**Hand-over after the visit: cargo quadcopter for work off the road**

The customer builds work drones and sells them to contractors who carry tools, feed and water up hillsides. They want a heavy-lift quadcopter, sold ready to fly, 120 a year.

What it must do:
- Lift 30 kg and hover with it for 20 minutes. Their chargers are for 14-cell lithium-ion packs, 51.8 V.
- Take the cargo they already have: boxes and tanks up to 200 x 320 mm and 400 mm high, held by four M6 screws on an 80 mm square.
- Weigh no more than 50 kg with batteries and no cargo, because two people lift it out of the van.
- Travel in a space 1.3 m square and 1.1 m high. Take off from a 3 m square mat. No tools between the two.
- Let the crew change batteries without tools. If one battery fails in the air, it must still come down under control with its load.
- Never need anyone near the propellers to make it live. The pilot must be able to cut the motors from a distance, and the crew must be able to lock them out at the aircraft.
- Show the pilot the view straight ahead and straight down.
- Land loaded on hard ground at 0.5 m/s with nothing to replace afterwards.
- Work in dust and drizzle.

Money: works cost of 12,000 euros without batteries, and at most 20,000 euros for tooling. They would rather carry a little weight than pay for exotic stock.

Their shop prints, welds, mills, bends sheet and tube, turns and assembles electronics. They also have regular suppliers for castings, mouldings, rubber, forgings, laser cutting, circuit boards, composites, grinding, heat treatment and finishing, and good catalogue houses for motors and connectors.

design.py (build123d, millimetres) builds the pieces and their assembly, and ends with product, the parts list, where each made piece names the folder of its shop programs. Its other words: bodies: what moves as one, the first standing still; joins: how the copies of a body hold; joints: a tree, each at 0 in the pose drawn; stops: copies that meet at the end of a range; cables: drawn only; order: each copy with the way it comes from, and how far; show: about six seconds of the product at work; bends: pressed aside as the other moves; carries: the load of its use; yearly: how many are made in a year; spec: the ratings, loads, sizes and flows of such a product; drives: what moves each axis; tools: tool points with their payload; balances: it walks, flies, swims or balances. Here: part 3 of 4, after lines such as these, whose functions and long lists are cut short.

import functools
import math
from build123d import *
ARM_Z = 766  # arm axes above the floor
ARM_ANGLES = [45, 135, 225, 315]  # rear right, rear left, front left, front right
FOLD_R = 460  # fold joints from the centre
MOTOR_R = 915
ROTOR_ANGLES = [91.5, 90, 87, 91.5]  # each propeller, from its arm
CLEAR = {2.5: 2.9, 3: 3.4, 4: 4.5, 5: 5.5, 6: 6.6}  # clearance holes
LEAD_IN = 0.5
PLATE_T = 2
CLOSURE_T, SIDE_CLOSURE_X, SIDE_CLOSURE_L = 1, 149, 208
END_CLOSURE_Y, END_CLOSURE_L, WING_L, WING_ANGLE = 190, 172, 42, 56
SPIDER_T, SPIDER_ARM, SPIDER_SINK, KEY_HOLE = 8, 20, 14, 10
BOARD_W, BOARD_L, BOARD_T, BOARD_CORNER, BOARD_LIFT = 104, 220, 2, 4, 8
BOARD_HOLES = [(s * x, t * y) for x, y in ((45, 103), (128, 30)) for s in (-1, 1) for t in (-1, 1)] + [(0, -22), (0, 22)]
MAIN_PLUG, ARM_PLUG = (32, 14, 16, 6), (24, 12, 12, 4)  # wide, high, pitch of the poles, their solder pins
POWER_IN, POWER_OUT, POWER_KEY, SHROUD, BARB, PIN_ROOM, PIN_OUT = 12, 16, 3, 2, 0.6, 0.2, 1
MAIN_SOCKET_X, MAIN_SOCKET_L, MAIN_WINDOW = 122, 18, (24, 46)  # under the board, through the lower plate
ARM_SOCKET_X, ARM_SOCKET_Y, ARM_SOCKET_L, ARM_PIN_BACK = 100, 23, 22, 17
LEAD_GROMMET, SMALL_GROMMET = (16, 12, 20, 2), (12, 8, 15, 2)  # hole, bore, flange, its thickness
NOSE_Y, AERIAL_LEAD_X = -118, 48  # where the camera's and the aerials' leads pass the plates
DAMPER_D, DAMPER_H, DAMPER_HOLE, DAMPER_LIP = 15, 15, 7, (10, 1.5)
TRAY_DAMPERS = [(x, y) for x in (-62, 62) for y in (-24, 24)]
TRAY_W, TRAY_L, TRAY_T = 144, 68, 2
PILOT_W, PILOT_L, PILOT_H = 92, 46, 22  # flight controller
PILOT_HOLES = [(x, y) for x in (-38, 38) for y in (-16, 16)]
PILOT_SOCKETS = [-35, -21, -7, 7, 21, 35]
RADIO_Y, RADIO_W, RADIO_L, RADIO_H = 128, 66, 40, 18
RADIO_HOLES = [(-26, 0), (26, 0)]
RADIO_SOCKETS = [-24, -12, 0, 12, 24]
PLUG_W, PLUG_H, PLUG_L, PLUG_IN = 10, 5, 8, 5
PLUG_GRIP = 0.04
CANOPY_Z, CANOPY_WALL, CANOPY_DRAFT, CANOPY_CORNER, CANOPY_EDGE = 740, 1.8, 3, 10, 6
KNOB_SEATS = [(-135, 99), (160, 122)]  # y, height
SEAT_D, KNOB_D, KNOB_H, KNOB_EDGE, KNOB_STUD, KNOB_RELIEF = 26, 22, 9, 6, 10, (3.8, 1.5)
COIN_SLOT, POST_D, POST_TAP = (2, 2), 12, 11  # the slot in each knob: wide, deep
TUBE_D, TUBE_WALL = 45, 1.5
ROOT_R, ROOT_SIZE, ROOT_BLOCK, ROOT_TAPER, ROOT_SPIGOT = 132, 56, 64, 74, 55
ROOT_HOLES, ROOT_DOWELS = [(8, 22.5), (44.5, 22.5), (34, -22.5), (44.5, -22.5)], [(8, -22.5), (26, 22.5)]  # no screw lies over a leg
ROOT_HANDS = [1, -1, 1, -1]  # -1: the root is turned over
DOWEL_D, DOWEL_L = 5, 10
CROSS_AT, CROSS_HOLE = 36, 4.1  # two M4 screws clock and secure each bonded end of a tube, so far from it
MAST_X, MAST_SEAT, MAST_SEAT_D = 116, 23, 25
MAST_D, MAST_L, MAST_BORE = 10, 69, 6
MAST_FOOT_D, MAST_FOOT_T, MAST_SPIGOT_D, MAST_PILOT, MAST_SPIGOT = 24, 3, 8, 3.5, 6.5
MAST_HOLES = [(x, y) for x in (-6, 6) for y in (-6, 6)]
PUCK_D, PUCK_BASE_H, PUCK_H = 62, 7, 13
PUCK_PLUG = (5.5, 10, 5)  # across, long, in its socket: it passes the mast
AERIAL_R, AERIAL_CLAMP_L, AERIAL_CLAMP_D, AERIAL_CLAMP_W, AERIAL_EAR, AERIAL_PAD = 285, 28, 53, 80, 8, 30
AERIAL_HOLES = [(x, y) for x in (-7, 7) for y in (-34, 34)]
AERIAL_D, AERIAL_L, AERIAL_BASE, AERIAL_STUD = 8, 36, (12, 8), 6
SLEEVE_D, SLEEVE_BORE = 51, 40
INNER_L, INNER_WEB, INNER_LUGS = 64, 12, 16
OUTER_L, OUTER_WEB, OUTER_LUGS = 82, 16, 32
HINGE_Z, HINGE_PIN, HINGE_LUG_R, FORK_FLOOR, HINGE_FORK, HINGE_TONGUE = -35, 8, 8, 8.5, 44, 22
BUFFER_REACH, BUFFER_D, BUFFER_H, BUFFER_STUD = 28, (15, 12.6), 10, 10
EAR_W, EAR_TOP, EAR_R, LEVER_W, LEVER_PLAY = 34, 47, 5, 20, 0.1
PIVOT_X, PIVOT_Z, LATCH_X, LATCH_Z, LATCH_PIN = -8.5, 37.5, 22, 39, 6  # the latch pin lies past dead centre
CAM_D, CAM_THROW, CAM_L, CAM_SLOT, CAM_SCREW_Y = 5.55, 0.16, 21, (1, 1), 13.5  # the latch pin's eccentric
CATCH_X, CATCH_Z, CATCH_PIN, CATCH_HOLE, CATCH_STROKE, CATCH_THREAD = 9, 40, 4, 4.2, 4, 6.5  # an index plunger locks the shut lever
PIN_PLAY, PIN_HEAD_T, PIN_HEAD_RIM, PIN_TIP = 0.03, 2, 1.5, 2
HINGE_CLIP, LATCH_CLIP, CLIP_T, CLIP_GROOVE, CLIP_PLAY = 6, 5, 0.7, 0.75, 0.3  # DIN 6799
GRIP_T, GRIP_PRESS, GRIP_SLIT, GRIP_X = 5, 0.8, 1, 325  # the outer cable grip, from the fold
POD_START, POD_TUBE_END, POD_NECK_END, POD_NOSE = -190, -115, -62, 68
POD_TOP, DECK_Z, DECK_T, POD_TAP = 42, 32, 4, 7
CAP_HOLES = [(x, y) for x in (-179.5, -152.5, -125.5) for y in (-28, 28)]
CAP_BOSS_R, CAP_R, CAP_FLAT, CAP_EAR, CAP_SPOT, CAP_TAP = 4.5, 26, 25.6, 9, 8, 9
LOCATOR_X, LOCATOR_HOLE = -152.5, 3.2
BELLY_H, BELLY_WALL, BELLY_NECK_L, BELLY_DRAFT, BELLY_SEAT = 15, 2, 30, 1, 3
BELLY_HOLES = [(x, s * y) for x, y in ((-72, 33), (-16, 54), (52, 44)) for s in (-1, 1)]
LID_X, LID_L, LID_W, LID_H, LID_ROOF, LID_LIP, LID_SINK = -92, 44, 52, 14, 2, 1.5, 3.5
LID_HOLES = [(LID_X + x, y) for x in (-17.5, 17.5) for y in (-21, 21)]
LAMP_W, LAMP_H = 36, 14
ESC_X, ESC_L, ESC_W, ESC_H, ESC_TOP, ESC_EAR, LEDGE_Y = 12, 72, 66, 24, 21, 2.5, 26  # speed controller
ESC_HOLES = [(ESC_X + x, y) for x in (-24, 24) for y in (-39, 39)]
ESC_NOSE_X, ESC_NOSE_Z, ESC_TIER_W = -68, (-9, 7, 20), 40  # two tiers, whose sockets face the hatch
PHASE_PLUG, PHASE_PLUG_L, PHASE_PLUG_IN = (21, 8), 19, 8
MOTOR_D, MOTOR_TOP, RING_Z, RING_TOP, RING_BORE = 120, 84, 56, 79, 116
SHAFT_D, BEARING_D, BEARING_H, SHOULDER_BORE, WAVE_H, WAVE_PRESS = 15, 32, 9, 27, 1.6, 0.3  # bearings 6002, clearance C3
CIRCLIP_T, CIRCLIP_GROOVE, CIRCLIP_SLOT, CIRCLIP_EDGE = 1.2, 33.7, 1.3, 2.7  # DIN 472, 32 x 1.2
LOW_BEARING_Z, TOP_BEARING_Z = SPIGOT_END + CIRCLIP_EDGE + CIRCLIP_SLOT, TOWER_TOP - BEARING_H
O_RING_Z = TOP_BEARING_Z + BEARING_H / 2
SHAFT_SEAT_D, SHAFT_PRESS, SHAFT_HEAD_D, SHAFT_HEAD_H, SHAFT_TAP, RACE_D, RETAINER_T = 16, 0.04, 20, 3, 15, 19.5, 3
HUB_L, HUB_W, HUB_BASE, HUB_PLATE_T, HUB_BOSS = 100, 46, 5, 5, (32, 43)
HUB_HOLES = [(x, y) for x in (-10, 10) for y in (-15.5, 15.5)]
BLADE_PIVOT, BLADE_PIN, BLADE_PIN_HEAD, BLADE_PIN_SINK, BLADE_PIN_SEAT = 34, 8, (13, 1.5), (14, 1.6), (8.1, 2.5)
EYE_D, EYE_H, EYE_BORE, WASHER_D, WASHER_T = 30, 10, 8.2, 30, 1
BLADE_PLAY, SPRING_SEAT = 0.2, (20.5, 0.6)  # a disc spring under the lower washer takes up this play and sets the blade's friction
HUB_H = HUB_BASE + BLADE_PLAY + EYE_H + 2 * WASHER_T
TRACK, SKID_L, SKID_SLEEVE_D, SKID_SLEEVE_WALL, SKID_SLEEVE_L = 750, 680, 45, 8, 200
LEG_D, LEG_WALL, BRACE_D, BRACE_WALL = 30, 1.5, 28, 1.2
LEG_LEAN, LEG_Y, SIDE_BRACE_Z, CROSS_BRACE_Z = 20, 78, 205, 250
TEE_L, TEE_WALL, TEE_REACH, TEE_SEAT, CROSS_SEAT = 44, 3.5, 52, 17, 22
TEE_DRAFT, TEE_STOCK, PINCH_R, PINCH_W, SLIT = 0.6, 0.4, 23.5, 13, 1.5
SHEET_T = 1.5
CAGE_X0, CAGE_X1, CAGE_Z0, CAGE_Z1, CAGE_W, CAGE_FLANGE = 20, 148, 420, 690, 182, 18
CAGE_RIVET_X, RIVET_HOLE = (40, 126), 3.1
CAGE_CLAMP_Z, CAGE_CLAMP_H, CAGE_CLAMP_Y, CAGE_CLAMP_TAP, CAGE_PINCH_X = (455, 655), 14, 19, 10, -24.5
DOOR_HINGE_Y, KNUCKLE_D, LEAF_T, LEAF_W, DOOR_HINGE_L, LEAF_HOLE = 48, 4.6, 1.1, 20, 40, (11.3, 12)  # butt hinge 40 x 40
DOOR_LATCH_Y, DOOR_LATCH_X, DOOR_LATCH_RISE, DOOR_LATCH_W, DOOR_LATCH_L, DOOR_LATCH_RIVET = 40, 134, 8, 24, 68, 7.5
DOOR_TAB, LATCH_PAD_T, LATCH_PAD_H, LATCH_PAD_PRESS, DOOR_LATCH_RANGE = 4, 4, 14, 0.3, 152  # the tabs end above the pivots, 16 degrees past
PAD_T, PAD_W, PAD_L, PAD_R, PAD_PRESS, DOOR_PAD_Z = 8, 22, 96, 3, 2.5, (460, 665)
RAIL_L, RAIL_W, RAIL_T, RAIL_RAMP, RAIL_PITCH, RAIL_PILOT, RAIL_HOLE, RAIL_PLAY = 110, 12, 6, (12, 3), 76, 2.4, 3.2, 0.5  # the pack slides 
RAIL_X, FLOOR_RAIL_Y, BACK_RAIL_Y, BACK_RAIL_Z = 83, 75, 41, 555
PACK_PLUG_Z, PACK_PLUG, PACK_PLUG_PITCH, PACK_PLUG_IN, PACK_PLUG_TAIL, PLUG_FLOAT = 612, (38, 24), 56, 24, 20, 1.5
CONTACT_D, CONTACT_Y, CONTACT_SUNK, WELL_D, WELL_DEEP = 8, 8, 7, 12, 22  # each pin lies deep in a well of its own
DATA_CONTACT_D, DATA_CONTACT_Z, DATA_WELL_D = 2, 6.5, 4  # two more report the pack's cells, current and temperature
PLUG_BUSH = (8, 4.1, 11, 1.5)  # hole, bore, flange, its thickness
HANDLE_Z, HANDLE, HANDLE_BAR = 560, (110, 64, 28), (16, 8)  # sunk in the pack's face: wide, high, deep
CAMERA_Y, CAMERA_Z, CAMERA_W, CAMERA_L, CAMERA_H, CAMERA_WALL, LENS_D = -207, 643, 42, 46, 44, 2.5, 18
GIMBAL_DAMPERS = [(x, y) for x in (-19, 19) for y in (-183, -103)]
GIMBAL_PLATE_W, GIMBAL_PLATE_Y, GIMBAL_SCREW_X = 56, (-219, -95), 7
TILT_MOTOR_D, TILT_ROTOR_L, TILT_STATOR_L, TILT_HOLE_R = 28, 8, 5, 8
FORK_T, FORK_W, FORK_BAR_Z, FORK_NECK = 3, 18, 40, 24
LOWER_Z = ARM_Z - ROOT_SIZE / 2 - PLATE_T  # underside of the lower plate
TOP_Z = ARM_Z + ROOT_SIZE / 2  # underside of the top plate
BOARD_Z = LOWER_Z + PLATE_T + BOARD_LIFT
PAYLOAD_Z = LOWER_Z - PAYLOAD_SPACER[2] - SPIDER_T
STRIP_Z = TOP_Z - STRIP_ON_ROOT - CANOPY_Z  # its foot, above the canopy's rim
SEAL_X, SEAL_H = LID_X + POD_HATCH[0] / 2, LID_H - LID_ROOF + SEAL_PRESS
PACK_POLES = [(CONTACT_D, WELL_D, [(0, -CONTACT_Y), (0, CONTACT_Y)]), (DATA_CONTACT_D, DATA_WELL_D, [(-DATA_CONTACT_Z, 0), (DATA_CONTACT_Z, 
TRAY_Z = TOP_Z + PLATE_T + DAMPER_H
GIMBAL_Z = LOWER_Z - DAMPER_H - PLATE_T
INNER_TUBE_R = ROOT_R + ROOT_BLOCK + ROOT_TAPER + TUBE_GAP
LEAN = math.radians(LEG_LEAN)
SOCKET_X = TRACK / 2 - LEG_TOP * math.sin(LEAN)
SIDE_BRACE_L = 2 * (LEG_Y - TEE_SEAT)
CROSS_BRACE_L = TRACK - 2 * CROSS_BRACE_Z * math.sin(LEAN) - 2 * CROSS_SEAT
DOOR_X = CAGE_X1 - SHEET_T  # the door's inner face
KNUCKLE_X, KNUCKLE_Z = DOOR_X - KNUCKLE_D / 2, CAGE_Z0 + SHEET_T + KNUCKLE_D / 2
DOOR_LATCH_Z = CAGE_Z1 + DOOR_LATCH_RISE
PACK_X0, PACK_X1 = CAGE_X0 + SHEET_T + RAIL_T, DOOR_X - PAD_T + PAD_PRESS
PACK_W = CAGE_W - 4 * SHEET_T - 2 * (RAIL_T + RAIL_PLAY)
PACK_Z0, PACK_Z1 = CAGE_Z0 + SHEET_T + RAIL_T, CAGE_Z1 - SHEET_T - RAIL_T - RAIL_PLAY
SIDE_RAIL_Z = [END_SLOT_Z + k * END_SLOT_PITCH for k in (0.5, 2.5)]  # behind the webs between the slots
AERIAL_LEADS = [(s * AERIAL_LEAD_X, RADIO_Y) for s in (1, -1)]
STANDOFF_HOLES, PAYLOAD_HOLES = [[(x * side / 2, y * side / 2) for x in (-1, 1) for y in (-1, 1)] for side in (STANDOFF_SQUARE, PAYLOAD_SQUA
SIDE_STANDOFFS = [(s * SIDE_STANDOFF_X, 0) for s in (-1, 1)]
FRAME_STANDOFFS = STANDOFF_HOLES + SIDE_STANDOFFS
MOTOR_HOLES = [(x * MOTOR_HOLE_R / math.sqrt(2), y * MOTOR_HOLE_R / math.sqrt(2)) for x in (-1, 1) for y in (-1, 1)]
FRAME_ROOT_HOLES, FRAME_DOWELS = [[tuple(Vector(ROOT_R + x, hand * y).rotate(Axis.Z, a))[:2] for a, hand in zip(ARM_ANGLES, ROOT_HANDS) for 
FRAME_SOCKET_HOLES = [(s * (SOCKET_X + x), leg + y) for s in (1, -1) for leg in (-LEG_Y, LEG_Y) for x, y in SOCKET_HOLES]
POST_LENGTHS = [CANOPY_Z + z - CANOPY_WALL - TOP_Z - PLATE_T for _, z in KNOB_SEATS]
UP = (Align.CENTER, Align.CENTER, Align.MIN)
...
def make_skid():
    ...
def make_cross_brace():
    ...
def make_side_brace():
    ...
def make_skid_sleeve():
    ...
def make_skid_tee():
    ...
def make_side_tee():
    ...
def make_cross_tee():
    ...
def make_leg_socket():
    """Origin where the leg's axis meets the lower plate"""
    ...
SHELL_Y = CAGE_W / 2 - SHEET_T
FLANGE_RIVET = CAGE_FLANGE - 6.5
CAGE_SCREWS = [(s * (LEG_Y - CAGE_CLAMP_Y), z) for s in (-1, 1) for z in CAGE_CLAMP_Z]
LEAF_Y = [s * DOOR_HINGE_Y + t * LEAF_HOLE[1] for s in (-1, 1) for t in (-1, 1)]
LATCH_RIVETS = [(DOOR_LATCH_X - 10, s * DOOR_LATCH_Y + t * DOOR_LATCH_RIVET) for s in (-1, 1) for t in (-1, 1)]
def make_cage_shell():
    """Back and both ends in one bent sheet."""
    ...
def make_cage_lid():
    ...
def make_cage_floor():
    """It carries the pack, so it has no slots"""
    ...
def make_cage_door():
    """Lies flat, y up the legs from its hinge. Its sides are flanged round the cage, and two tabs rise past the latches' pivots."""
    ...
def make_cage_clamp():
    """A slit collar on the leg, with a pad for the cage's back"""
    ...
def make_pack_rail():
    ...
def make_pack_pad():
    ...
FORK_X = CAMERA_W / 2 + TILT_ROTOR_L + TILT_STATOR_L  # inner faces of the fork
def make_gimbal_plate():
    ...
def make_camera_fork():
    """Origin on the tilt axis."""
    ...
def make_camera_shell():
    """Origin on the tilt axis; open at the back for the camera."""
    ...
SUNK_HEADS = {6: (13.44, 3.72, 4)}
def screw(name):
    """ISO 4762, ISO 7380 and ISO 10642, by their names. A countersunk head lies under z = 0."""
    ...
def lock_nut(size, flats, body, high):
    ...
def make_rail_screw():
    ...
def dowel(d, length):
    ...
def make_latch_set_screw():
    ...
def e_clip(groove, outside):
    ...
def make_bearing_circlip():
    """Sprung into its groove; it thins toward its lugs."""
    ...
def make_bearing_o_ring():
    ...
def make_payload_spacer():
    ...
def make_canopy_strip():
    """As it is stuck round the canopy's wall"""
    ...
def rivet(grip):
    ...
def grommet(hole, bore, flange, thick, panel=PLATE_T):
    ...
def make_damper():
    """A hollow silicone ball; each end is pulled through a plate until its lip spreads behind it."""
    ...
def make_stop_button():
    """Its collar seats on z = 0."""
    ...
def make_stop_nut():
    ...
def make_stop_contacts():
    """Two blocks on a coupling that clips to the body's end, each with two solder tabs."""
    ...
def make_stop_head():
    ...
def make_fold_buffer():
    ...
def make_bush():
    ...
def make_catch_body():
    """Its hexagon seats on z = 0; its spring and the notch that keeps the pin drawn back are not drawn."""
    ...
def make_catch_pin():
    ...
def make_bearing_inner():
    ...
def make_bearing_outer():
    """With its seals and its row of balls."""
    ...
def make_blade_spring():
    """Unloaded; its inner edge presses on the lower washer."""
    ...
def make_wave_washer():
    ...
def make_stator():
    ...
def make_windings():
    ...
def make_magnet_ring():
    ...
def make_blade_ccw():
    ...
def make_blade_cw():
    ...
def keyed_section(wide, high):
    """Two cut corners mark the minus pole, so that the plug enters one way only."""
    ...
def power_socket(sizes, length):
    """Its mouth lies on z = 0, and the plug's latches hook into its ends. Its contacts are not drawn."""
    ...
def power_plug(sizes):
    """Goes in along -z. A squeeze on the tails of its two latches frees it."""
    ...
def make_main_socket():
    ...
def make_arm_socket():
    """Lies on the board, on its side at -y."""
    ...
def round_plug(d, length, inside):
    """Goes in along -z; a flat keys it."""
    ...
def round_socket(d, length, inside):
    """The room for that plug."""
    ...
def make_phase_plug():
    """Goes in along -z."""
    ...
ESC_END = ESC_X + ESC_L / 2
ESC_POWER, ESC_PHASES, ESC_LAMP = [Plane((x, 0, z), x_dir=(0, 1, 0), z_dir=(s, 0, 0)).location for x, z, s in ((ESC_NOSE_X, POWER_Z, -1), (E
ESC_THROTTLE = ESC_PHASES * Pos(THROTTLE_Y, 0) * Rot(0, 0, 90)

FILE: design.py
def make_speed_controller():
    """Its nose carries the sockets for supply, throttle and phases, all level; the lamp's lies in its far end."""
    (low, step, top), wide = ESC_NOSE_Z, ARM_PLUG[0] + 2 * SHROUD
    with BuildPart() as esc:
        with BuildSketch(Plane.XY.offset(ESC_TOP)):
            with Locations((ESC_X, 0)):
                RectangleRounded(ESC_L, ESC_W, 4)
        extrude(amount=-ESC_H)
        with BuildSketch(Plane.XY.offset(ESC_TOP)):
            with Locations((ESC_X, 0)), GridLocations(48, 0, 2, 1):
                SlotCenterToCenter(2 * ESC_HOLES[-1][1], 8, rotation=90)
            with Locations(*ESC_HOLES):
                Circle(CLEAR[3] / 2, mode=Mode.SUBTRACT)
        extrude(amount=-ESC_EAR)
        for across, floor, roof in ((wide, low, step), (ESC_TIER_W, step, top)):
            with Locations((ESC_NOSE_X, 0, floor)):
                Box(ESC_END - ESC_L - ESC_NOSE_X, across, roof - floor, align=(Align.MIN, Align.CENTER, Align.MIN))
        with Locations(ESC_POWER):
            Box(wide, ARM_PLUG[1] + 2 * SHROUD, POWER_IN, align=DOWN, mode=Mode.SUBTRACT)
            add(power_socket(ARM_PLUG, POWER_IN + 1))
        with Locations(ESC_THROTTLE, ESC_LAMP):
            Box(PLUG_W, PLUG_H, PLUG_IN, align=DOWN, mode=Mode.SUBTRACT)
        with BuildSketch(Plane(ESC_PHASES)):
            add(keyed_section(*PHASE_PLUG))
        extrude(amount=-PHASE_PLUG_IN, mode=Mode.SUBTRACT)
    return esc.part


def make_signal_plug():
    """Goes in along -z."""
    with BuildPart() as plug:
        with Locations((0, 0, -PLUG_IN)):
            Box(PLUG_W + PLUG_GRIP, PLUG_H + PLUG_GRIP, PLUG_L, align=UP)
        chamfer(plug.edges().filter_by(Axis.Z).group_by(Axis.Y)[-1], 0.8)  # its key
    return plug.part


def make_lamp():
    with BuildPart() as lamp:
        Box(7, LAMP_W - 0.2, LAMP_H - 0.05, align=(Align.MAX, Align.CENTER, Align.MIN))
        with Locations((0, 0, LAMP_H / 2)), GridLocations(0, 11, 1, 3):
            Cylinder(4, 1.6, rotation=(0, 90, 0))
    return lamp.part


def electronics_box(width, length, high, holes, sockets, faces):
    with BuildPart() as box:
        with BuildSketch():
            RectangleRounded(width, length, 4)
        extrude(amount=high)
        chamfer(box.edges().group_by(Axis.Z)[-1], 2)
        with Locations(*holes):
            Cylinder(1.5, 6, align=UP, mode=Mode.SUBTRACT)
        with Locations(*[(x, s * length / 2, high / 2) for x in sockets for s in faces]):
            Box(PLUG_W, 2 * PLUG_IN, PLUG_H, mode=Mode.SUBTRACT)
    return box.part


def make_flight_controller():
    return electronics_box(PILOT_W, PILOT_L, PILOT_H, PILOT_HOLES, PILOT_SOCKETS, (-1, 1))


def make_radio():
    return electronics_box(RADIO_W, RADIO_L, RADIO_H, RADIO_HOLES, RADIO_SOCKETS, (-1,))


def make_puck():
    with BuildPart() as puck:
        Cylinder(PUCK_D / 2, PUCK_H, align=UP)
        fillet(puck.edges().group_by(Axis.Z)[-1], 2.5)
        add(round_socket(*PUCK_PLUG), rotation=(180, 0, 0), mode=Mode.SUBTRACT)
    return puck.part


def make_aerial():
    """A quarter-wave stub that hangs under its clamp, in sight of the ground; the lead leaves its base sideways."""
    (base, high), r = AERIAL_BASE, AERIAL_D / 2
    with BuildPart() as aerial:
        with BuildSketch(Plane.XZ) as side:
            Polygon((0, -AERIAL_STUD), (2.5, -AERIAL_STUD), (2.5, 0), (base / 2, 0), (base / 2, high), (r, high + 2), (r, AERIAL_L), (0, AERIAL_L), align=None)
            fillet(corners_near(side, (r, AERIAL_L)), r - 1)
        revolve(axis=Axis.Z)
    return aerial.part


def make_skid_plug():
    rib, sleeve = LEG_D / 2 - LEG_WALL + 0.04, LEG_D / 2 - LEG_WALL - 1.2
    ribs = [p for z in (-11, -8, -5) for p in ((sleeve, z), (rib, z + 0.6), (rib, z + 1.5), (sleeve, z + 1.5))]
    return turned([(0, 0), (sleeve - 1.6, 0), (sleeve - 1.6, -12), (sleeve, -12), *ribs, (sleeve, 0), (LEG_D / 2, 0), (LEG_D / 2 - 1, 2), (0, 2)])


def hinge_leaf(side, knuckles):
    """Origin on the pin; the leaf's back lies below it."""
    pitch, back = DOOR_HINGE_L / 3, -KNUCKLE_D / 2
    with BuildPart() as leaf:
        with Locations((side * (LEAF_W + KNUCKLE_D / 2 + 0.2) / 2, 0, back)):
            Box(LEAF_W - KNUCKLE_D / 2 - 0.2, DOOR_HINGE_L, LEAF_T, align=UP)
        for k in knuckles:
            with Locations((side * (KNUCKLE_D / 4 + 0.1), k * pitch, back)):
                Box(KNUCKLE_D / 2 + 0.2, pitch - 0.1, LEAF_T, align=UP)
            with Locations((0, k * pitch)):
                Cylinder(KNUCKLE_D / 2, pitch - 0.1, rotation=(90, 0, 0))
        Cylinder(1.2 + 0.03 * (side > 0), DOOR_HINGE_L - 0.1, rotation=(90, 0, 0), mode=Mode.SUBTRACT if side > 0 else Mode.ADD)
        with Locations((side * LEAF_HOLE[0], 0)), GridLocations(0, 2 * LEAF_HOLE[1], 1, 2):
            Hole(1.65)
    return leaf.part


def make_latch_base():
    """Origin on the latch's pivot."""
    with BuildPart() as base:
        with Locations((-5, 0, -DOOR_LATCH_RISE)):
            Box(18, DOOR_LATCH_W - 2, SHEET_T, align=UP)
        with Locations((-10, 0)), GridLocations(0, 2 * DOOR_LATCH_RIVET, 1, 2):
            Hole(RIVET_HOLE / 2, 10)
        with BuildSketch(Plane.XZ):
            Circle(3)
            Rectangle(6, DOOR_LATCH_RISE, align=(Align.CENTER, Align.MAX))
        extrude(amount=4, both=True)
        Cylinder(1.5, DOOR_LATCH_W, rotation=(90, 0, 0))
    return base.part


LATCH_FACE = CAGE_X1 - DOOR_LATCH_X  # the door's face, from the latch's pivot
LATCH_HOOK, LATCH_ROOF = LATCH_FACE + LATCH_PAD_T - LATCH_PAD_PRESS, DOOR_TAB + 2


def make_latch_lever():
    """Hooks over a tab of the door and hangs down its face; opened, it falls back past upright."""
    face, hook, roof, end = LATCH_FACE, LATCH_HOOK, LATCH_ROOF, -DOOR_LATCH_L
    with BuildPart() as lever:
        with BuildSketch(Plane.XZ) as side:
            Polygon((-2, 2.8), (2.4, -2.4), (face - 3.5, roof), (hook, roof), (hook, roof - LATCH_PAD_H), (face + 0.5, -14), (face + 0.5, end + 16), (face, end + 15), (face, end + 12),
                    (face + 4, end), (face + 7, end), (face + 4, end + 14), (face + 4, -15), (hook + 3, -9), (hook + 3, roof + 3), (7, roof + 3), align=None)
            fillet(corners_near(side, (hook + 3, roof + 3)), 3)
            Circle(3.5)
            Circle(1.55, mode=Mode.SUBTRACT)
        extrude(amount=DOOR_LATCH_W / 2, both=True)
        Cylinder(9, 8.2, rotation=(90, 0, 0), mode=Mode.SUBTRACT)
    return lever.part


def make_latch_pad():
    """The hook's rubber lining: it is the latch's spring."""
    with BuildPart() as pad:
        with Locations((LATCH_HOOK, 0, LATCH_ROOF)):
            Box(LATCH_PAD_T, DOOR_LATCH_W, LATCH_PAD_H, align=(Align.MAX, Align.CENTER, Align.MAX))
    return pad.part


PLUG_TIP = PACK_X0 + PACK_PLUG_IN
PLUG_SEAT = -PLUG_BUSH[3]  # the plug's flange, from the cage's back


def make_pack():
    """The plug's housing finds its socket first; four sleeved contacts then enter the plug's wells."""
    (wide, high, deep), (bar, thick) = HANDLE, HANDLE_BAR
    with BuildPart() as pack:
        with Locations(((PACK_X0 + PACK_X1) / 2, 0, PACK_Z0)):
            Box(PACK_X1 - PACK_X0, PACK_W, PACK_Z1 - PACK_Z0, align=UP)
        fillet(pack.edges(), 4)
        with BuildSketch(Plane.YZ.offset(PACK_X1)):
            with Locations((0, HANDLE_Z)):
                RectangleRounded(wide, high, 10)
        extrude(amount=-deep, mode=Mode.SUBTRACT)
        with Locations((PACK_X1 - thick / 2, 0, HANDLE_Z)):
            Box(thick, wide, bar)
        with Locations(Pos(PLUG_TIP, 0, PACK_PLUG_Z) * Rot(0, -90, 0)):
            Box(PACK_PLUG[1] + 0.2, PACK_PLUG[0] + 0.2, PACK_PLUG_IN, align=UP, mode=Mode.SUBTRACT)
            for pin, well, places in PACK_POLES:
                with Locations(*places):
                    Cylinder(well / 2 - 0.3, WELL_DEEP - 1, align=UP)
                    add(turned([(0, CONTACT_SUNK - 1), (pin / 2, CONTACT_SUNK - 1), (pin / 2, WELL_DEEP), (0, WELL_DEEP)]), mode=Mode.SUBTRACT)
    return pack.part


def make_pack_plug():
    """Origin on the cage's back, where it floats on two rubber bushes; the pack slides onto it."""
    tip = PLUG_TIP - CAGE_X0
    with BuildPart() as plug:
        with Locations((-PACK_PLUG_TAIL, 0)):
            Box(PACK_PLUG_TAIL + tip, *PACK_PLUG, align=(Align.MIN, Align.CENTER, Align.CENTER))
        chamfer(plug.edges().group_by(Axis.X)[-1], 2 * PLUG_FLOAT)
        with Locations((PLUG_SEAT, 0)):
            Box(6, PACK_PLUG_PITCH + 12, PACK_PLUG[1] - 4, align=(Align.MAX, Align.CENTER, Align.CENTER))
        with GridLocations(0, PACK_PLUG_PITCH, 1, 2):
            Cylinder(2, 20, rotation=(0, 90, 0), mode=Mode.SUBTRACT)
        for pin, well, places in PACK_POLES:
            with Locations(Pos(tip, 0) * Rot(0, -90, 0)), Locations(*places):
                CounterBoreHole(pin / 2, well / 2, WELL_DEEP)
    return plug.part


def pack_contact(d):
    r, c, tip = d / 2, d / 8, PLUG_TIP - CAGE_X0 - CONTACT_SUNK
    return turned([(0, -PACK_PLUG_TAIL), (r, -PACK_PLUG_TAIL), (r, tip - c), (r - c, tip), (0, tip)], Axis.X)


def make_camera():
    with BuildPart() as camera:
        with Locations((0, 2, 0)):
            Box(CAMERA_W - 9, CAMERA_L - 4, CAMERA_H - 2 * CAMERA_WALL - 0.4)
        with Locations((0, CAMERA_L / 2 + 1, 0)):
            Box(CAMERA_W - 2, 2, CAMERA_H - 2)
        with Locations(Rot(90, 0, 0)):
            add(turned([(0, 0), (LENS_D / 2, 0), (LENS_D / 2, CAMERA_L / 2 + 4), (LENS_D / 2 - 2, CAMERA_L / 2 + 4), (LENS_D / 2 - 3, CAMERA_L / 2 + 2), (0, CAMERA_L / 2 + 3)]))
    return camera.part


def make_tilt_rotor():
    """Along z, from the camera's side."""
    with BuildPart() as rotor:
        Cylinder(TILT_MOTOR_D / 2, TILT_ROTOR_L - 0.3, align=UP)
        Cylinder(2, TILT_ROTOR_L + 3, align=UP)
        with GridLocations(0, 2 * TILT_HOLE_R, 1, 2):
            Cylinder(1.25, 4.5, align=UP, mode=Mode.SUBTRACT)
    return rotor.part


def make_tilt_stator():
    with BuildPart() as stator:
        with Locations((0, 0, TILT_ROTOR_L)):
            Cylinder(TILT_MOTOR_D / 2, TILT_STATOR_L, align=UP)
            Cylinder(2.02, 3.05, align=UP, mode=Mode.SUBTRACT)
        with Locations((0, 0, TILT_ROTOR_L + TILT_STATOR_L)), GridLocations(0, 2 * TILT_HOLE_R, 1, 2):
            Cylinder(1.25, 4, align=DOWN, mode=Mode.SUBTRACT)
    return stator.part


# ================================================================ where the copies stand
FLIP, TO_X, TO_MINUS_X, TO_Y, TO_MINUS_Y = Rot(180, 0, 0), Rot(0, 90, 0), Rot(0, -90, 0), Rot(-90, 0, 0), Rot(90, 0, 0)  # each turns +z that way
HERE = Location()
HALVES = [HERE, Rot(0, 0, 180)]
ARMS = [Pos(0, 0, ARM_Z) * Rot(0, 0, a) for a in ARM_ANGLES]
FOLDS = [arm * Pos(FOLD_R, 0, 0) for arm in ARMS]
ROOT_FRAMES = [arm * Pos(ROOT_R, 0, 0) * (HERE if hand > 0 else FLIP) for arm, hand in zip(ARMS, ROOT_HANDS)]
PODS = [arm * Pos(MOTOR_R, 0, 0) for arm in ARMS]

ROTORS = [pod * Rot(0, 0, a) for pod, a in zip(PODS, ROTOR_ANGLES)]
HUBS = [rotor * Pos(0, 0, MOTOR_TOP) for rotor in ROTORS]
PIVOTS = [half * Pos(BLADE_PIVOT, 0, 0) for half in HALVES]
SIDES = [half * Pos(TRACK / 2, 0, SKID_SLEEVE_D / 2) * Rot(0, -LEG_LEAN, 0) for half in HALVES]  # right, left
LEGS = [Pos(0, -LEG_Y, 0), Pos(0, LEG_Y, 0)]
AERIALS = [arm * Pos(AERIAL_R, 0, 0) for arm in ARMS[:2]]
MAST = ARMS[3] * Pos(ROOT_R + MAST_X, 0, MAST_SEAT)
CAMERA = Pos(0, CAMERA_Y, CAMERA_Z)
TILT_MOTOR = CAMERA * Pos(CAMERA_W / 2, 0, 0) * TO_X
PILOT_Z, RADIO_Z = TRAY_Z + TRAY_T, TOP_Z + PLATE_T


def at(points, z=0, turn=HERE):
    return [Pos(x, y, z) * turn for x, y in points]


def on(frames, *places):
    """Each of the places in each of the frames."""
    return [frame * place for frame in frames for place in places]


def facing(origin, x_dir, z_dir):
    return Plane(origin, x_dir=x_dir, z_dir=z_dir).location


SKID_TEES = [leg * facing((0, 0, 0), (0, 0, -1), (0, -1, 0)) for leg in LEGS]
SIDE_TEES = [leg * Pos(0, 0, SIDE_BRACE_Z) * Rot(0, 0, a) for leg, a in zip(LEGS, (-90, 90))]
CROSS_TEES = [leg * Pos(0, 0, CROSS_BRACE_Z) for leg in LEGS]
PINCHES = [*[t * Rot(0, 0, 90) for t in SKID_TEES], *SIDE_TEES, *CROSS_TEES]
CAGE_CLAMPS = [leg * Pos(0, 0, z) * turn for leg, turn in zip(LEGS, (FLIP, HERE)) for z in CAGE_CLAMP_Z]
KNUCKLES = [Pos(KNUCKLE_X, s * DOOR_HINGE_Y, KNUCKLE_Z) for s in (-1, 1)]
DOOR_LATCHES = [Pos(DOOR_LATCH_X, s * DOOR_LATCH_Y, DOOR_LATCH_Z) for s in (-1, 1)]
RAILS = [*[Pos(RAIL_X, s * FLOOR_RAIL_Y, CAGE_Z0 + SHEET_T) for s in (-1, 1)], *[facing((CAGE_X0 + SHEET_T, s * BACK_RAIL_Y, BACK_RAIL_Z), (0, 0, 1), (1, 0, 0)) for s in (-1, 1)],
         *[facing((RAIL_X, s * (SHELL_Y - SHEET_T), z), (1, 0, 0), (0, -s, 0)) for s in (-1, 1) for z in SIDE_RAIL_Z], Pos(RAIL_X, 0, CAGE_Z1 - SHEET_T) * FLIP]  # floor, back, ends, lid
PLUG_SCREWS = [Pos(CAGE_X0, s * PACK_PLUG_PITCH / 2, PACK_PLUG_Z) * TO_X for s in (-1, 1)]
ARM_SOCKETS = [facing((s * ARM_SOCKET_X, t * ARM_SOCKET_Y, BOARD_Z + BOARD_T + SHROUD + ARM_PLUG[1] / 2), (-t, 0, 0), (0, t, 0)) for s, t in ((1, 1), (-1, 1), (-1, -1), (1, -1))]
MAIN_SOCKETS = on(HALVES, facing((MAIN_SOCKET_X, 0, BOARD_Z - MAIN_SOCKET_L), (0, 1, 0), (0, 0, -1)))
STOP = Pos(0, END_CLOSURE_Y, ARM_Z) * TO_Y
CROSSWISE = lambda x, r: [Pos(x, r, 0) * TO_Y, Pos(x, -r, 0) * TO_MINUS_Y]
BLADE_Z = HUB_BASE + BLADE_PLAY + WASHER_T + EYE_H / 2
CLIP_AT = lambda x, z, grip: Pos(x, -grip / 2 - CLIP_PLAY - 0.02, z) * TO_MINUS_Y
PILOT_FRONT = {"arm 3": -35, "board B": -21, "tilt": -7, "puck": 7, "arm 4": 35}
PILOT_BACK = {"arm 2": -35, "link": -7, "board A": 21, "arm 1": 35}
RADIO_FRONT = dict(zip(("12 V", "link", "board A", "board B", "camera"), RADIO_SOCKETS))

PLACES = {
    "Lower plate": [Pos(0, 0, LOWER_Z)],
    "Top plate": [Pos(0, 0, TOP_Z)],
    "Side closure": on(HALVES, facing((SIDE_CLOSURE_X, 0, ARM_Z), (0, 1, 0), (1, 0, 0))),
    "End closure": on(HALVES[:1], Pos(0, -END_CLOSURE_Y, ARM_Z)),
    "Tail closure": on(HALVES[1:], Pos(0, -END_CLOSURE_Y, ARM_Z)),
    "Standoff": at(FRAME_STANDOFFS, LOWER_Z + PLATE_T),
    "Standoff screw": at(FRAME_STANDOFFS, TOP_Z + PLATE_T) + at(SIDE_STANDOFFS, LOWER_Z, FLIP),
    "Hardpoint": [Pos(0, 0, PAYLOAD_Z)],
    "Hardpoint spacer": at(STANDOFF_HOLES, PAYLOAD_Z + SPIDER_T),
    "Hardpoint screw": at(STANDOFF_HOLES, PAYLOAD_Z + (SPIDER_SINK - SUNK_HEADS[6][0]) / 2, FLIP),
    "Stop button": [STOP],
    "Root dowel": on(ROOT_FRAMES, *at(ROOT_DOWELS, -ROOT_SIZE / 2 - PLATE_T), *at(ROOT_DOWELS, ROOT_SIZE / 2 + PLATE_T, FLIP)),
    "Root screw": at(FRAME_ROOT_HOLES, LOWER_Z, FLIP) + at(FRAME_ROOT_HOLES, TOP_Z + PLATE_T),
    "Nose grommet": [Pos(0, NOSE_Y, LOWER_Z)],
    "Small grommet": at(AERIAL_LEADS, LOWER_Z) + at(AERIAL_LEADS, TOP_Z),
    "Power board": [Pos(0, 0, BOARD_Z)],
    "Main socket": MAIN_SOCKETS,
    "Arm socket": ARM_SOCKETS,
    "Board spacer": at(BOARD_HOLES, LOWER_Z + PLATE_T),
    "Board screw": at(BOARD_HOLES, BOARD_Z + BOARD_T),
    "Board nut": at(BOARD_HOLES, LOWER_Z, FLIP),
    "Damper": at(TRAY_DAMPERS, TOP_Z + PLATE_T) + at(GIMBAL_DAMPERS, LOWER_Z - DAMPER_H),
    "Tray": [Pos(0, 0, TRAY_Z)],
    "Flight controller": [Pos(0, 0, PILOT_Z)],
    "Flight controller screw": at(PILOT_HOLES, TRAY_Z, FLIP),
    "Radio": [Pos(0, RADIO_Y, RADIO_Z)],
    "Radio screw": on([Pos(0, RADIO_Y, 0)], *at(RADIO_HOLES, TOP_Z, FLIP)),
    "Signal plug": [*[Pos(x, -PILOT_L / 2, PILOT_Z + PILOT_H / 2) * TO_MINUS_Y for x in PILOT_FRONT.values()], *[Pos(x, PILOT_L / 2, PILOT_Z + PILOT_H / 2) * TO_Y for x in PILOT_BACK.values()],
                    *[Pos(x, RADIO_Y - RADIO_L / 2, RADIO_Z + RADIO_H / 2) * TO_MINUS_Y for x in RADIO_FRONT.values()]],
    "Front post": [Pos(0, KNOB_SEATS[0][0], TOP_Z + PLATE_T)],
    "Rear post": [Pos(0, KNOB_SEATS[1][0], TOP_Z + PLATE_T)],
    "Post screw": at([(0, y) for y, _ in KNOB_SEATS], TOP_Z, FLIP),
    "Canopy": [Pos(0, 0, CANOPY_Z)],
    "Canopy strip": [Pos(0, 0, CANOPY_Z + STRIP_Z)],
    "Canopy knob": [Pos(0, y, CANOPY_Z + z) for y, z in KNOB_SEATS],
    "Arm root": ROOT_FRAMES[:3],
    "Mast root": on(ARMS[3:], Pos(ROOT_R, 0, 0)),
    "Mast": [MAST],
    "Mast screw": on([MAST], *at(MAST_HOLES, MAST_FOOT_T)),
    "Puck base": [MAST * Pos(0, 0, MAST_L)],
    "Satellite receiver": [MAST * Pos(0, 0, MAST_L + PUCK_BASE_H)],
    "Receiver plug": [MAST * Pos(0, 0, MAST_L + PUCK_BASE_H) * FLIP],
    "Aerial clamp": AERIALS,
    "Aerial strap": on(AERIALS, FLIP),
    "Aerial screw": on(AERIALS, *at(AERIAL_HOLES, AERIAL_EAR)),
    "Aerial": on(AERIALS, FLIP * Pos(0, 0, AERIAL_PAD)),
    "Inner tube": on(ARMS, Pos(INNER_TUBE_R, 0, 0) * TO_X),
    "Outer tube": on(FOLDS, Pos(OUTER_WEB, 0, 0) * TO_X),
    "Cross screw": on(ARMS, *CROSSWISE(ROOT_R + ROOT_CROSS_X, TUBE_D / 2), *CROSSWISE(FOLD_R - INNER_WEB - CROSS_AT, SLEEVE_D / 2), *CROSSWISE(FOLD_R + OUTER_WEB + CROSS_AT, SLEEVE_D / 2)),
    "Root grip": on(ARMS, facing((ROOT_R + LEAD_IN, 0, 0), (0, 1, 0), (1, 0, 0))),
    "Cable grip": on(FOLDS, facing((GRIP_X, 0, 0), (0, 1, 0), (1, 0, 0))),
    "Fold inner": FOLDS,
    "Fold outer": FOLDS,
    "Fold buffer": on(FOLDS, Pos(0, 0, HINGE_Z - BUFFER_REACH) * TO_MINUS_X),
    "Fold bush": on(FOLDS, Pos(0, HINGE_TONGUE / 2, HINGE_Z) * TO_Y, Pos(0, -HINGE_TONGUE / 2, HINGE_Z) * TO_MINUS_Y),
    "Hinge pin": on(FOLDS, Pos(0, HINGE_FORK / 2, HINGE_Z) * TO_Y),
    "Hinge clip": on(FOLDS, CLIP_AT(0, HINGE_Z, HINGE_FORK)),
    "Fold lever": on(FOLDS, Pos(PIVOT_X, 0, PIVOT_Z)),
    "Lever pin": on(FOLDS, Pos(PIVOT_X, EAR_W / 2, PIVOT_Z) * TO_Y),
    "Latch pin": on(FOLDS, Pos(LATCH_X, EAR_W / 2, LATCH_Z) * TO_Y),
    "Latch set screw": on(FOLDS, Pos(LATCH_X, CAM_SCREW_Y, LATCH_Z + (LATCH_PIN - PIN_PLAY) / 2 + 5)),
    "Latch clip": on(FOLDS, CLIP_AT(PIVOT_X, PIVOT_Z, EAR_W), CLIP_AT(LATCH_X, LATCH_Z, EAR_W)),
    "Safety catch": on(FOLDS, Pos(CATCH_X, EAR_W / 2, CATCH_Z) * TO_Y),
    "Pod": PODS,
    "Pod cap screw": on(PODS, *at(CAP_HOLES, -CAP_EAR, FLIP)),
    "Locating screw": on(PODS, Pos(LOCATOR_X, 0, -CAP_FLAT) * FLIP),
    "Belly screw": on(PODS, *at(BELLY_HOLES, -BELLY_SEAT, FLIP)),
    "Pod lid": on(PODS, Pos(0, 0, POD_TOP)),
    "Lid screw": on(PODS, *at(LID_HOLES, POD_TOP + LID_H - LID_SINK)),
    "Lead seal": on(PODS, facing((SEAL_X, 0, POD_TOP), (0, 1, 0), (1, 0, 0))),
    "Controller screw": on(PODS, *at(ESC_HOLES, ESC_TOP - ESC_EAR, FLIP)),
    "Power plug": on(PODS, ESC_POWER),
    "Throttle plug": on(PODS, ESC_THROTTLE),
    "Lamp plug": on(PODS, ESC_LAMP),
    "Phase plug": on(PODS, ESC_PHASES),
    "Position lamp": on(PODS, Pos(POD_NOSE, 0, 0)),
    "Motor screw": on(PODS, *at(MOTOR_HOLES, DECK_Z - DECK_T, FLIP)),
    "Bearing outer ring": on(PODS, Pos(0, 0, LOW_BEARING_Z), Pos(0, 0, TOP_BEARING_Z)),
    "Bearing circlip": on(PODS, Pos(0, 0, LOW_BEARING_Z - CIRCLIP_T)),
    "Bearing O-ring": on(PODS, Pos(0, 0, O_RING_Z)),
    "Wave washer": on(PODS, Pos(0, 0, TOP_BEARING_Z - WAVE_H)),
    "Bell": ROTORS,
    "Bearing spacer": on(ROTORS, Pos(0, 0, LOW_BEARING_Z + BEARING_H)),
    "Retainer": on(ROTORS, Pos(0, 0, LOW_BEARING_Z - RETAINER_T)),
    "Retainer screw": on(ROTORS, Pos(0, 0, LOW_BEARING_Z - RETAINER_T) * FLIP),
    "Hub": HUBS,
    "Hub plate": on(HUBS, Pos(0, 0, HUB_H)),
    "Hub screw": on(HUBS, *at(HUB_HOLES, HUB_H + HUB_PLATE_T)),
    "Blade pin": on(HUBS, *on(PIVOTS, Pos(0, 0, BLADE_PIN_SINK[1]))),
    "Blade spring": on(HUBS, *on(PIVOTS, Pos(0, 0, HUB_BASE - SPRING_SEAT[1]))),
    "Blade washer": on(HUBS, *on(PIVOTS, Pos(0, 0, HUB_BASE + BLADE_PLAY), Pos(0, 0, HUB_H - WASHER_T))),
    "Blade screw": on(HUBS, *on(PIVOTS, Pos(0, 0, HUB_H + HUB_PLATE_T))),
    "Blade CW": on(HUBS[0::2], *on(PIVOTS, Pos(0, 0, BLADE_Z))),
    "Blade CCW": on(HUBS[1::2], *on(PIVOTS, Pos(0, 0, BLADE_Z))),
    "Leg socket": on(HALVES, *on(LEGS, Pos(SOCKET_X, 0, LOWER_Z))),
    "Socket screw": at(FRAME_SOCKET_HOLES, LOWER_Z + PLATE_T),
    "Leg": on(SIDES, *on(LEGS, Pos(0, 0, TEE_SEAT))),
    "Skid": on(SIDES, Pos(0, SKID_L / 2, 0) * TO_MINUS_Y),
    "Skid sleeve": on(SIDES, *on(HALVES, Pos(0, SKID_L / 2, 0) * TO_MINUS_Y)),
    "Skid plug": on(SIDES, *on(HALVES, Pos(0, SKID_L / 2, 0) * TO_Y)),
    "Skid tee": on(SIDES, *SKID_TEES),
    "Side tee": on(SIDES, *SIDE_TEES),
    "Cross tee": on(SIDES, *CROSS_TEES),
    "Side brace": on(SIDES, Pos(0, SIDE_BRACE_L / 2, SIDE_BRACE_Z) * TO_MINUS_Y),
    "Cross brace": on(LEGS, Pos(-CROSS_BRACE_L / 2, 0, SKID_SLEEVE_D / 2 + CROSS_BRACE_Z * math.cos(LEAN)) * TO_X),
    "Pinch screw": on(SIDES, *on(PINCHES, Pos(PINCH_R, PINCH_W / 2, 0) * TO_Y)),
    "Pinch nut": on(SIDES, *on(PINCHES, Pos(PINCH_R, -PINCH_W / 2, 0) * TO_MINUS_Y)),
    "Cage clamp": on(SIDES, *CAGE_CLAMPS),
    "Cage clamp screw": on(SIDES, *on(CAGE_CLAMPS, Pos(CAGE_PINCH_X, PINCH_W / 2, 0) * TO_Y)),
    "Cage shell": SIDES,
    "Cage screw": on(SIDES, *[Pos(CAGE_X0 + SHEET_T, y, z) * TO_X for y, z in CAGE_SCREWS]),
    "Cage lid": on(SIDES, Pos(0, 0, CAGE_Z1) * FLIP),
    "Cage floor": on(SIDES, Pos(0, 0, CAGE_Z0)),
    "Cage door": on(SIDES, facing((DOOR_X, 0, KNUCKLE_Z), (0, 1, 0), (1, 0, 0))),
    "Cage rivet": on(SIDES, *[Pos(x, s * CAGE_W / 2, z) * turn for s, turn in ((-1, TO_MINUS_Y), (1, TO_Y)) for x in CAGE_RIVET_X for z in (CAGE_Z0 + FLANGE_RIVET, CAGE_Z1 - FLANGE_RIVET)],
                     *at(LATCH_RIVETS, CAGE_Z1 + SHEET_T)),
    "Hinge rivet": on(SIDES, *at([(KNUCKLE_X - LEAF_HOLE[0], y) for y in LEAF_Y], CAGE_Z0, FLIP), *[Pos(CAGE_X1, y, KNUCKLE_Z + LEAF_HOLE[0]) * TO_X for y in LEAF_Y]),
    "Hinge fixed leaf": on(SIDES, *KNUCKLES),
    "Hinge moving leaf": on(SIDES, *on(KNUCKLES, TO_MINUS_X)),
    "Latch base": on(SIDES, *DOOR_LATCHES),
    "Pack pad": on(SIDES, *[facing((DOOR_X - PAD_T, 0, z), (0, 1, 0), (1, 0, 0)) for z in DOOR_PAD_Z]),
    "Pack rail": on(SIDES, *on(RAILS, TO_MINUS_Y * Pos(0, 0, -RAIL_W / 2))),
    "Rail screw": on(SIDES, *on(RAILS, *at([(-RAIL_PITCH / 2, 0), (RAIL_PITCH / 2, 0)], -SHEET_T, FLIP))),
    "Plug bush": on(SIDES, *PLUG_SCREWS),
    "Pack plug": on(SIDES, Pos(CAGE_X0, 0, PACK_PLUG_Z)),
    "Pack contact": on(SIDES, *at([(CAGE_X0, -CONTACT_Y), (CAGE_X0, CONTACT_Y)], PACK_PLUG_Z)),
    "Pack data contact": on(SIDES, *[Pos(CAGE_X0, 0, PACK_PLUG_Z + s * DATA_CONTACT_Z) for s in (-1, 1)]),
    "Pack plug screw": on(SIDES, *on(PLUG_SCREWS, Pos(0, 0, SHEET_T + PLUG_BUSH[3]))),
    "Gimbal plate": [Pos(0, 0, GIMBAL_Z)],
    "Camera fork": [CAMERA],
    "Fork insert": at([(s * GIMBAL_SCREW_X, CAMERA_Y) for s in (-1, 1)], GIMBAL_Z),
    "Fork screw": at([(s * GIMBAL_SCREW_X, CAMERA_Y) for s in (-1, 1)], GIMBAL_Z + PLATE_T),
    "Camera pin": [CAMERA * Pos(-FORK_X - FORK_T, 0, 0) * TO_X],
    "Tilt rotor": [TILT_MOTOR],
    "Tilt screw": on([TILT_MOTOR], *at([(0, -TILT_HOLE_R), (0, TILT_HOLE_R)], -CAMERA_WALL, FLIP), *at([(0, -TILT_HOLE_R), (0, TILT_HOLE_R)], TILT_ROTOR_L + TILT_STATOR_L + FORK_T)),
}
for twin, of in (("Catch pin", "Safety catch"), ("Pod cap", "Pod"), ("Pod belly", "Pod"), ("Speed controller", "Pod"), ("Stator carrier", "Pod"), ("Stator", "Pod"), ("Windings", "Pod"),
                 ("Bearing inner ring", "Bearing outer ring"), ("Magnet ring", "Bell"), ("Motor shaft", "Bell"), ("Latch lever", "Latch base"), ("Battery pack", "Cage shell"),
                 ("Camera shell", "Camera fork"), ("Camera", "Camera fork"), ("Tilt stator", "Tilt rotor"), ("Latch pad", "Latch base"), ("Stop button head", "Stop button"),
                 ("Stop button nut", "Stop button"), ("Stop button contacts", "Stop button"), ("Main plug", "Main socket"), ("Arm plug", "Arm socket"), ("Lid gasket", "Pod lid")):
    PLACES[twin] = PLACES[of]

# Every screw without a lock nut is set with medium threadlocker; the joins name only its thread
SCREWS = {
    "Standoff screw": "ISO7380 M6x12", "Hardpoint screw": "ISO10642 M6x50", "Root screw": "ISO7380 M5x10", "Board screw": "ISO7380 M3x18", "Mast screw": "ISO7380 M3x8",
    "Flight controller screw": "ISO7380 M3x6", "Radio screw": "ISO7380 M3x6", "Post screw": "ISO7380 M5x10", "Aerial screw": "ISO4762 M4x16", "Pod cap screw": "ISO4762 M4x16",
    "Locating screw": "ISO7380 M3x5", "Belly screw": "ISO4762 M3x8", "Lid screw": "ISO4762 M3x16", "Controller screw": "ISO4762 M3x8", "Motor screw": "ISO4762 M5x14",
    "Retainer screw": "ISO7380 M6x16", "Hub screw": "ISO7380 M5x30", "Blade screw": "ISO7380 M5x20", "Socket screw": "ISO7380 M5x10", "Pinch screw": "ISO4762 M4x20",
    "Cage clamp screw": "ISO4762 M4x12", "Cage screw": "ISO7380 M5x10", "Pack plug screw": "ISO7380 M4x10", "Cross screw": "ISO7380 M4x6", "Fork screw": "ISO7380 M3x8", "Tilt screw": "ISO7380 M2.5x6",
}


def stand(name, piece=None):
    piece = piece or screw(SCREWS[name])
    return [place * piece for place in PLACES[name]]


if __name__ == "__main__":
    assembly = Compound(children=[
        *stand("Lower plate", make_lower_plate()),  # Lower plate
        *stand("Top plate", make_top_plate()),  # Top plate
        *stand("Side closure", make_side_closure()),  # Side closure
        *stand("End closure", make_end_closure()),  # End closure
        *stand("Standoff", make_standoff()),  # Standoff
        *stand("Hardpoint", make_hardpoint()),  # Hardpoint
        *stand("Power board", make_power_board()),  # Power board
        *stand("Tray", make_tray()),  # Tray
        *stand("Front post", make_front_post()),  # Front post
        *stand("Rear post", make_rear_post()),  # Rear post
        *stand("Canopy", make_canopy()),  # Canopy
        *stand("Canopy knob", make_canopy_knob()),  # Canopy knob
        *stand("Arm root", make_arm_root()),  # Arm root
        *stand("Mast root", make_mast_root()),  # Mast root
        *stand("Mast", make_mast()),  # Mast
        *stand("Puck base", make_puck_base()),  # Puck base
        *stand("Aerial clamp", make_aerial_clamp()),  # Aerial clamp
        *stand("Aerial strap", make_aerial_strap()),  # Aerial strap
        *stand("Inner tube", make_inner_tube()),  # Inner tube
        *stand("Outer tube", make_outer_tube()),  # Outer tube
        *stand("Cable grip", make_cable_grip()),  # Cable grip
        *stand("Root grip", make_root_grip()),  # Root grip
        *stand("Fold inner", make_fold_inner()),  # Fold inner
        *stand("Fold outer", make_fold_outer()),  # Fold outer
        *stand("Fold lever", make_fold_lever()),  # Fold lever
        *stand("Hinge pin", make_hinge_pin()),  # Hinge pin
        *stand("Lever pin", make_lever_pin()),  # Lever pin
        *stand("Latch pin", make_latch_pin()),  # Latch pin
        *stand("Pod", make_pod()),  # Pod
        *stand("Pod cap", make_pod_cap()),  # Pod cap
        *stand("Pod belly", make_pod_belly()),  # Pod belly
        *stand("Pod lid", make_pod_lid()),  # Pod lid
        *stand("Stator carrier", make_stator_carrier()),  # Stator carrier
        *stand("Bell", make_bell()),  # Bell
        *stand("Motor shaft", make_motor_shaft()),  # Motor shaft
        *stand("Bearing spacer", make_bearing_spacer()),  # Bearing spacer
        *stand("Retainer", make_retainer()),  # Retainer
        *stand("Hub", make_hub()),  # Hub
        *stand("Hub plate", make_hub_plate()),  # Hub plate
        *stand("Blade pin", make_blade_pin()),  # Blade pin
        *stand("Blade washer", make_blade_washer()),  # Blade washer
        *stand("Leg socket", make_leg_socket()),  # Leg socket
        *stand("Leg", make_leg()),  # Leg
        *stand("Skid", make_skid()),  # Skid
        *stand("Cross brace", make_cross_brace()),  # Cross brace
        *stand("Side brace", make_side_brace()),  # Side brace
        *stand("Skid sleeve", make_skid_sleeve()),  # Skid sleeve
        *stand("Skid tee", make_skid_tee()),  # Skid tee
        *stand("Side tee", make_side_tee()),  # Side tee
        *stand("Cross tee", make_cross_tee()),  # Cross tee
        *stand("Cage clamp", make_cage_clamp()),  # Cage clamp
        *stand("Cage shell", make_cage_shell()),  # Cage shell
        *stand("Cage lid", make_cage_lid()),  # Cage lid
        *stand("Cage floor", make_cage_floor()),  # Cage floor
        *stand("Cage door", make_cage_door()),  # Cage door
        *stand("Pack pad", make_pack_pad()),  # Pack pad
        *stand("Pack rail", make_pack_rail()),  # Pack rail
        *stand("Gimbal plate", make_gimbal_plate()),  # Gimbal plate
        *stand("Camera fork", make_camera_fork()),  # Camera fork
        *stand("Camera shell", make_camera_shell()),  # Camera shell
        *stand("Tail closure", make_tail_closure()),  # Tail closure
        *stand("Lid gasket", make_lid_gasket()),  # Lid gasket
        *stand("Lead seal", make_lead_seal()),  # Lead seal
        *stand("Standoff screw"),  # Standoff screw
        *stand("Hardpoint screw"),  # Hardpoint screw
        *stand("Root screw"),  # Root screw
        *stand("Board screw"),  # Board screw
        *stand("Mast screw"),  # Mast screw
        *stand("Flight controller screw"),  # Flight controller screw
        *stand("Radio screw"),  # Radio screw
        *stand("Post screw"),  # Post screw
        *stand("Aerial screw"),  # Aerial screw
        *stand("Pod cap screw"),  # Pod cap screw
        *stand("Locating screw"),  # Locating screw
        *stand("Belly screw"),  # Belly screw
        *stand("Lid screw"),  # Lid screw
        *stand("Controller screw"),  # Controller screw
        *stand("Motor screw"),  # Motor screw
        *stand("Retainer screw"),  # Retainer screw
        *stand("Hub screw"),  # Hub screw
        *stand("Blade screw"),  # Blade screw
        *stand("Socket screw"),  # Socket screw
        *stand("Pinch screw"),  # Pinch screw
        *stand("Cage clamp screw"),  # Cage clamp screw
        *stand("Cage screw"),  # Cage screw
        *stand("Pack plug screw"),  # Pack plug screw
        *stand("Fork screw"),  # Fork screw
        *stand("Tilt screw"),  # Tilt screw
        *stand("Cross screw"),  # Cross screw
        *stand("Rail screw", make_rail_screw()),  # Rail screw
        *stand("Board nut", lock_nut(3, 5.5, 2.4, 4)),  # Board nut
        *stand("Pinch nut", lock_nut(4, 7, 3.2, 5)),  # Pinch nut
        *stand("Latch set screw", make_latch_set_screw()),  # Latch set screw
        *stand("Hinge clip", e_clip(HINGE_CLIP, 12)),  # Hinge clip
        *stand("Latch clip", e_clip(LATCH_CLIP, 11)),  # Latch clip
        *stand("Cage rivet", rivet(2 * SHEET_T)),  # Cage rivet
        *stand("Hinge rivet", rivet(SHEET_T + LEAF_T)),  # Hinge rivet
        *stand("Fork insert", turned([(1.5, 0), (1.5, -6), (2, -6), (2, 0)])),  # Fork insert
        *stand("Camera pin", dowel(4, 20)),  # Camera pin
        *stand("Root dowel", dowel(DOWEL_D, DOWEL_L)),  # Root dowel
        *stand("Bearing outer ring", make_bearing_outer()),  # Bearing outer ring
        *stand("Bearing inner ring", make_bearing_inner()),  # Bearing inner ring
        *stand("Bearing circlip", make_bearing_circlip()),  # Bearing circlip
        *stand("Bearing O-ring", make_bearing_o_ring()),  # Bearing O-ring
        *stand("Wave washer", make_wave_washer()),  # Wave washer
        *stand("Blade spring", make_blade_spring()),  # Blade spring
        *stand("Stop button", make_stop_button()),  # Stop button
        *stand("Stop button head", make_stop_head()),  # Stop button head
        *stand("Stop button nut", make_stop_nut()),  # Stop button nut
        *stand("Stop button contacts", make_stop_contacts()),  # Stop button contacts
        *stand("Nose grommet", grommet(*LEAD_GROMMET)),  # Nose grommet
        *stand("Plug bush", grommet(*PLUG_BUSH, SHEET_T)),  # Plug bush
        *stand("Small grommet", grommet(*SMALL_GROMMET)),  # Small grommet
        *stand("Canopy strip", make_canopy_strip()),  # Canopy strip
        *stand("Hardpoint spacer", make_payload_spacer()),  # Hardpoint spacer
        *stand("Board spacer", tube(6, 1.4, BOARD_LIFT)),  # Board spacer
        *stand("Damper", make_damper()),  # Damper
        *stand("Flight controller", make_flight_controller()),  # Flight controller
        *stand("Radio", make_radio()),  # Radio
        *stand("Signal plug", make_signal_plug()),  # Signal plug
        *stand("Throttle plug", make_signal_plug()),  # Throttle plug
        *stand("Lamp plug", make_signal_plug()),  # Lamp plug
        *stand("Power plug", power_plug(ARM_PLUG)),  # Power plug
        *stand("Arm plug", power_plug(ARM_PLUG)),  # Arm plug
        *stand("Arm socket", make_arm_socket()),  # Arm socket
        *stand("Main plug", power_plug(MAIN_PLUG)),  # Main plug
        *stand("Main socket", make_main_socket()),  # Main socket
        *stand("Phase plug", make_phase_plug()),  # Phase plug

        *stand("Receiver plug", round_plug(*PUCK_PLUG)),  # Receiver plug
        *stand("Satellite receiver", make_puck()),  # Satellite receiver
        *stand("Aerial", make_aerial()),  # Aerial
        *stand("Fold bush", make_bush()),  # Fold bush
        *stand("Fold buffer", make_fold_buffer()),  # Fold buffer
        *stand("Safety catch", make_catch_body()),  # Safety catch
        *stand("Catch pin", make_catch_pin()),  # Catch pin
        *stand("Speed controller", make_speed_controller()),  # Speed controller
        *stand("Position lamp", make_lamp()),  # Position lamp
        *stand("Stator", make_stator()),  # Stator
        *stand("Windings", make_windings()),  # Windings
        *stand("Magnet ring", make_magnet_ring()),  # Magnet ring
        *stand("Blade CW", make_blade_cw()),  # Blade CW
        *stand("Blade CCW", make_blade_ccw()),  # Blade CCW
        *stand("Skid plug", make_skid_plug()),  # Skid plug
        *stand("Hinge fixed leaf", hinge_leaf(-1, (-1, 1))),  # Hinge fixed leaf
        *stand("Hinge moving leaf", hinge_leaf(1, (0,))),  # Hinge moving leaf
        *stand("Latch base", make_latch_base()),  # Latch base
        *stand("Latch lever", make_latch_lever()),  # Latch lever
        *stand("Latch pad", make_latch_pad()),  # Latch pad
        *stand("Battery pack", make_pack()),  # Battery pack
        *stand("Pack contact", pack_contact(CONTACT_D)),  # Pack contact
        *stand("Pack data contact", pack_contact(DATA_CONTACT_D)),  # Pack data contact
        *stand("Pack plug", make_pack_plug()),  # Pack plug
        *stand("Camera", make_camera()),  # Camera
        *stand("Tilt rotor", make_tilt_rotor()),  # Tilt rotor
        *stand("Tilt stator", make_tilt_stator()),  # Tilt stator
    ])


# ================================================================ the product
def each(name, k=0, of=1):
    """The names of a piece's copies: all, or the k-th of so many equal shares."""
    count = len(PLACES[name]) // of
    return [f"{name}-{k * count + i + 1}" for i in range(count)]


def point(frame, x=0, y=0, z=0):
    return [round(v, 3) for v in (frame * Pos(x, y, z)).position]


def way(frame, x=0, y=0, z=0):
    return [round(v, 6) for v in ((frame * Pos(x, y, z)).position - frame.position).normalized()]


def put(copies, direction=None, travel=60):
    step = {"put": [copies] if isinstance(copies, str) else list(copies)}
    return step | {"from": direction, "travel": travel} if direction else step


def group(name, steps, direction, travel):
    return [{"group": name, "steps": steps}, put("@" + name, direction, travel)]


def along_own_axis(copies, travel=40):
    """Each copy goes in along its own -z."""
    return [put(c, way(PLACES[c.rpartition("-")[0]][int(c.rpartition("-")[2]) - 1], z=1), travel) for c in copies]


def all_four(joint, value):
    return {joint.format(n): value for n in range(1, 5)}


def made(folder, material, finish, **more):
    return {"folder": folder, "material": material, "finish": finish, **more}


def bought(name, material, finish, grams, **more):
    return {"bought": name, "material": material, "finish": finish, "grams": grams, **more}


def thread(male, d, pitch, start, end):
    return {"male": male, "d": d, "pitch": pitch, "from": list(start), "to": list(end)}


ALU, HARD_ALU, SHEET_ALU, STAINLESS, HARD_STAINLESS = "aluminium 6061-T6", "aluminium 7075-T6", "aluminium 5052-H32", "stainless steel 303", "stainless steel 420"
BLACK, GREY, BRIGHT, ANODISED_RED, NYLON = "#262626 anodised", "#4b4a4f anodised", "#f2f2f2 anodised", "#a3201c anodised", "#222222 plastic"
MOTOR_KIT = "frameless outrunner motor 120 x 18, 36 slots, 42 poles, 60 KV, 14S, 125 A peak"
PACK_PLUG_NAME = "blind-mate anti-spark battery plug, touch-proof, 2 poles of 200 A, 400 A peak, and 2 for data, two M4 brass inserts"
ARM_PLUG_NAME = "keyed latching power plug, sealed, 2 poles, 90 A, 150 A peak"
BLADE_NAME = "folding propeller blade 49 x 17 inch, cored carbon laminate, {}, for an 8 mm pin and a 10 mm root, balanced in pairs, 3000 rpm"
STOP_BUTTON = "emergency stop button 16 mm, 30 mm head, twist release, 2 NC"
PLUNGER = "index plunger M6, pin 4, travel 4, knob 12, with rest position, 4 to 10 N"
BUTT_HINGE = "riveting hinge 40 x 40 x 1.1, steel, plain holes, 4 kg a pair"
CORNER_LATCH = "over-centre corner latch 68 x 24, aluminium, rubber-lined hook, 300 N"
TILT_MOTOR_NAME = "gimbal servo motor 28 x 13 with encoder and driver, 12 V 0.5 A peak, 0.03 N m, 0.05 N m peak"

PIECES = {
    "Lower plate": made("lower_plate", HARD_ALU, BLACK),
    "Top plate": made("top_plate", HARD_ALU, BLACK),
    "Side closure": made("side_closure", SHEET_ALU, BLACK),
    "End closure": made("end_closure", SHEET_ALU, BLACK),
    "Standoff": made("standoff", ALU, ANODISED_RED),
    "Hardpoint": made("hardpoint", ALU, BLACK),
    "Power board": made("power_board", "FR4", "green"),
    "Tray": made("tray", HARD_ALU, BLACK),
    "Front post": made("front_post", ALU, ANODISED_RED, threads=[thread(False, 5, 0.8, (0, 0, POST_LENGTHS[0]), (0, 0, POST_LENGTHS[0] - POST_TAP))]),
    "Rear post": made("rear_post", ALU, ANODISED_RED, threads=[thread(False, 5, 0.8, (0, 0, POST_LENGTHS[1]), (0, 0, POST_LENGTHS[1] - POST_TAP))]),
    "Canopy": made("canopy", "ABS", "#1f1f1c gloss paint"),
    "Canopy knob": made("canopy_knob", STAINLESS, "blackened steel", threads=[thread(True, 5, 0.8, (0, 0, -KNOB_RELIEF[1]), (0, 0, -KNOB_STUD))]),
    "Arm root": made("arm_root", HARD_ALU, GREY),
    "Mast root": made("mast_root", HARD_ALU, GREY),
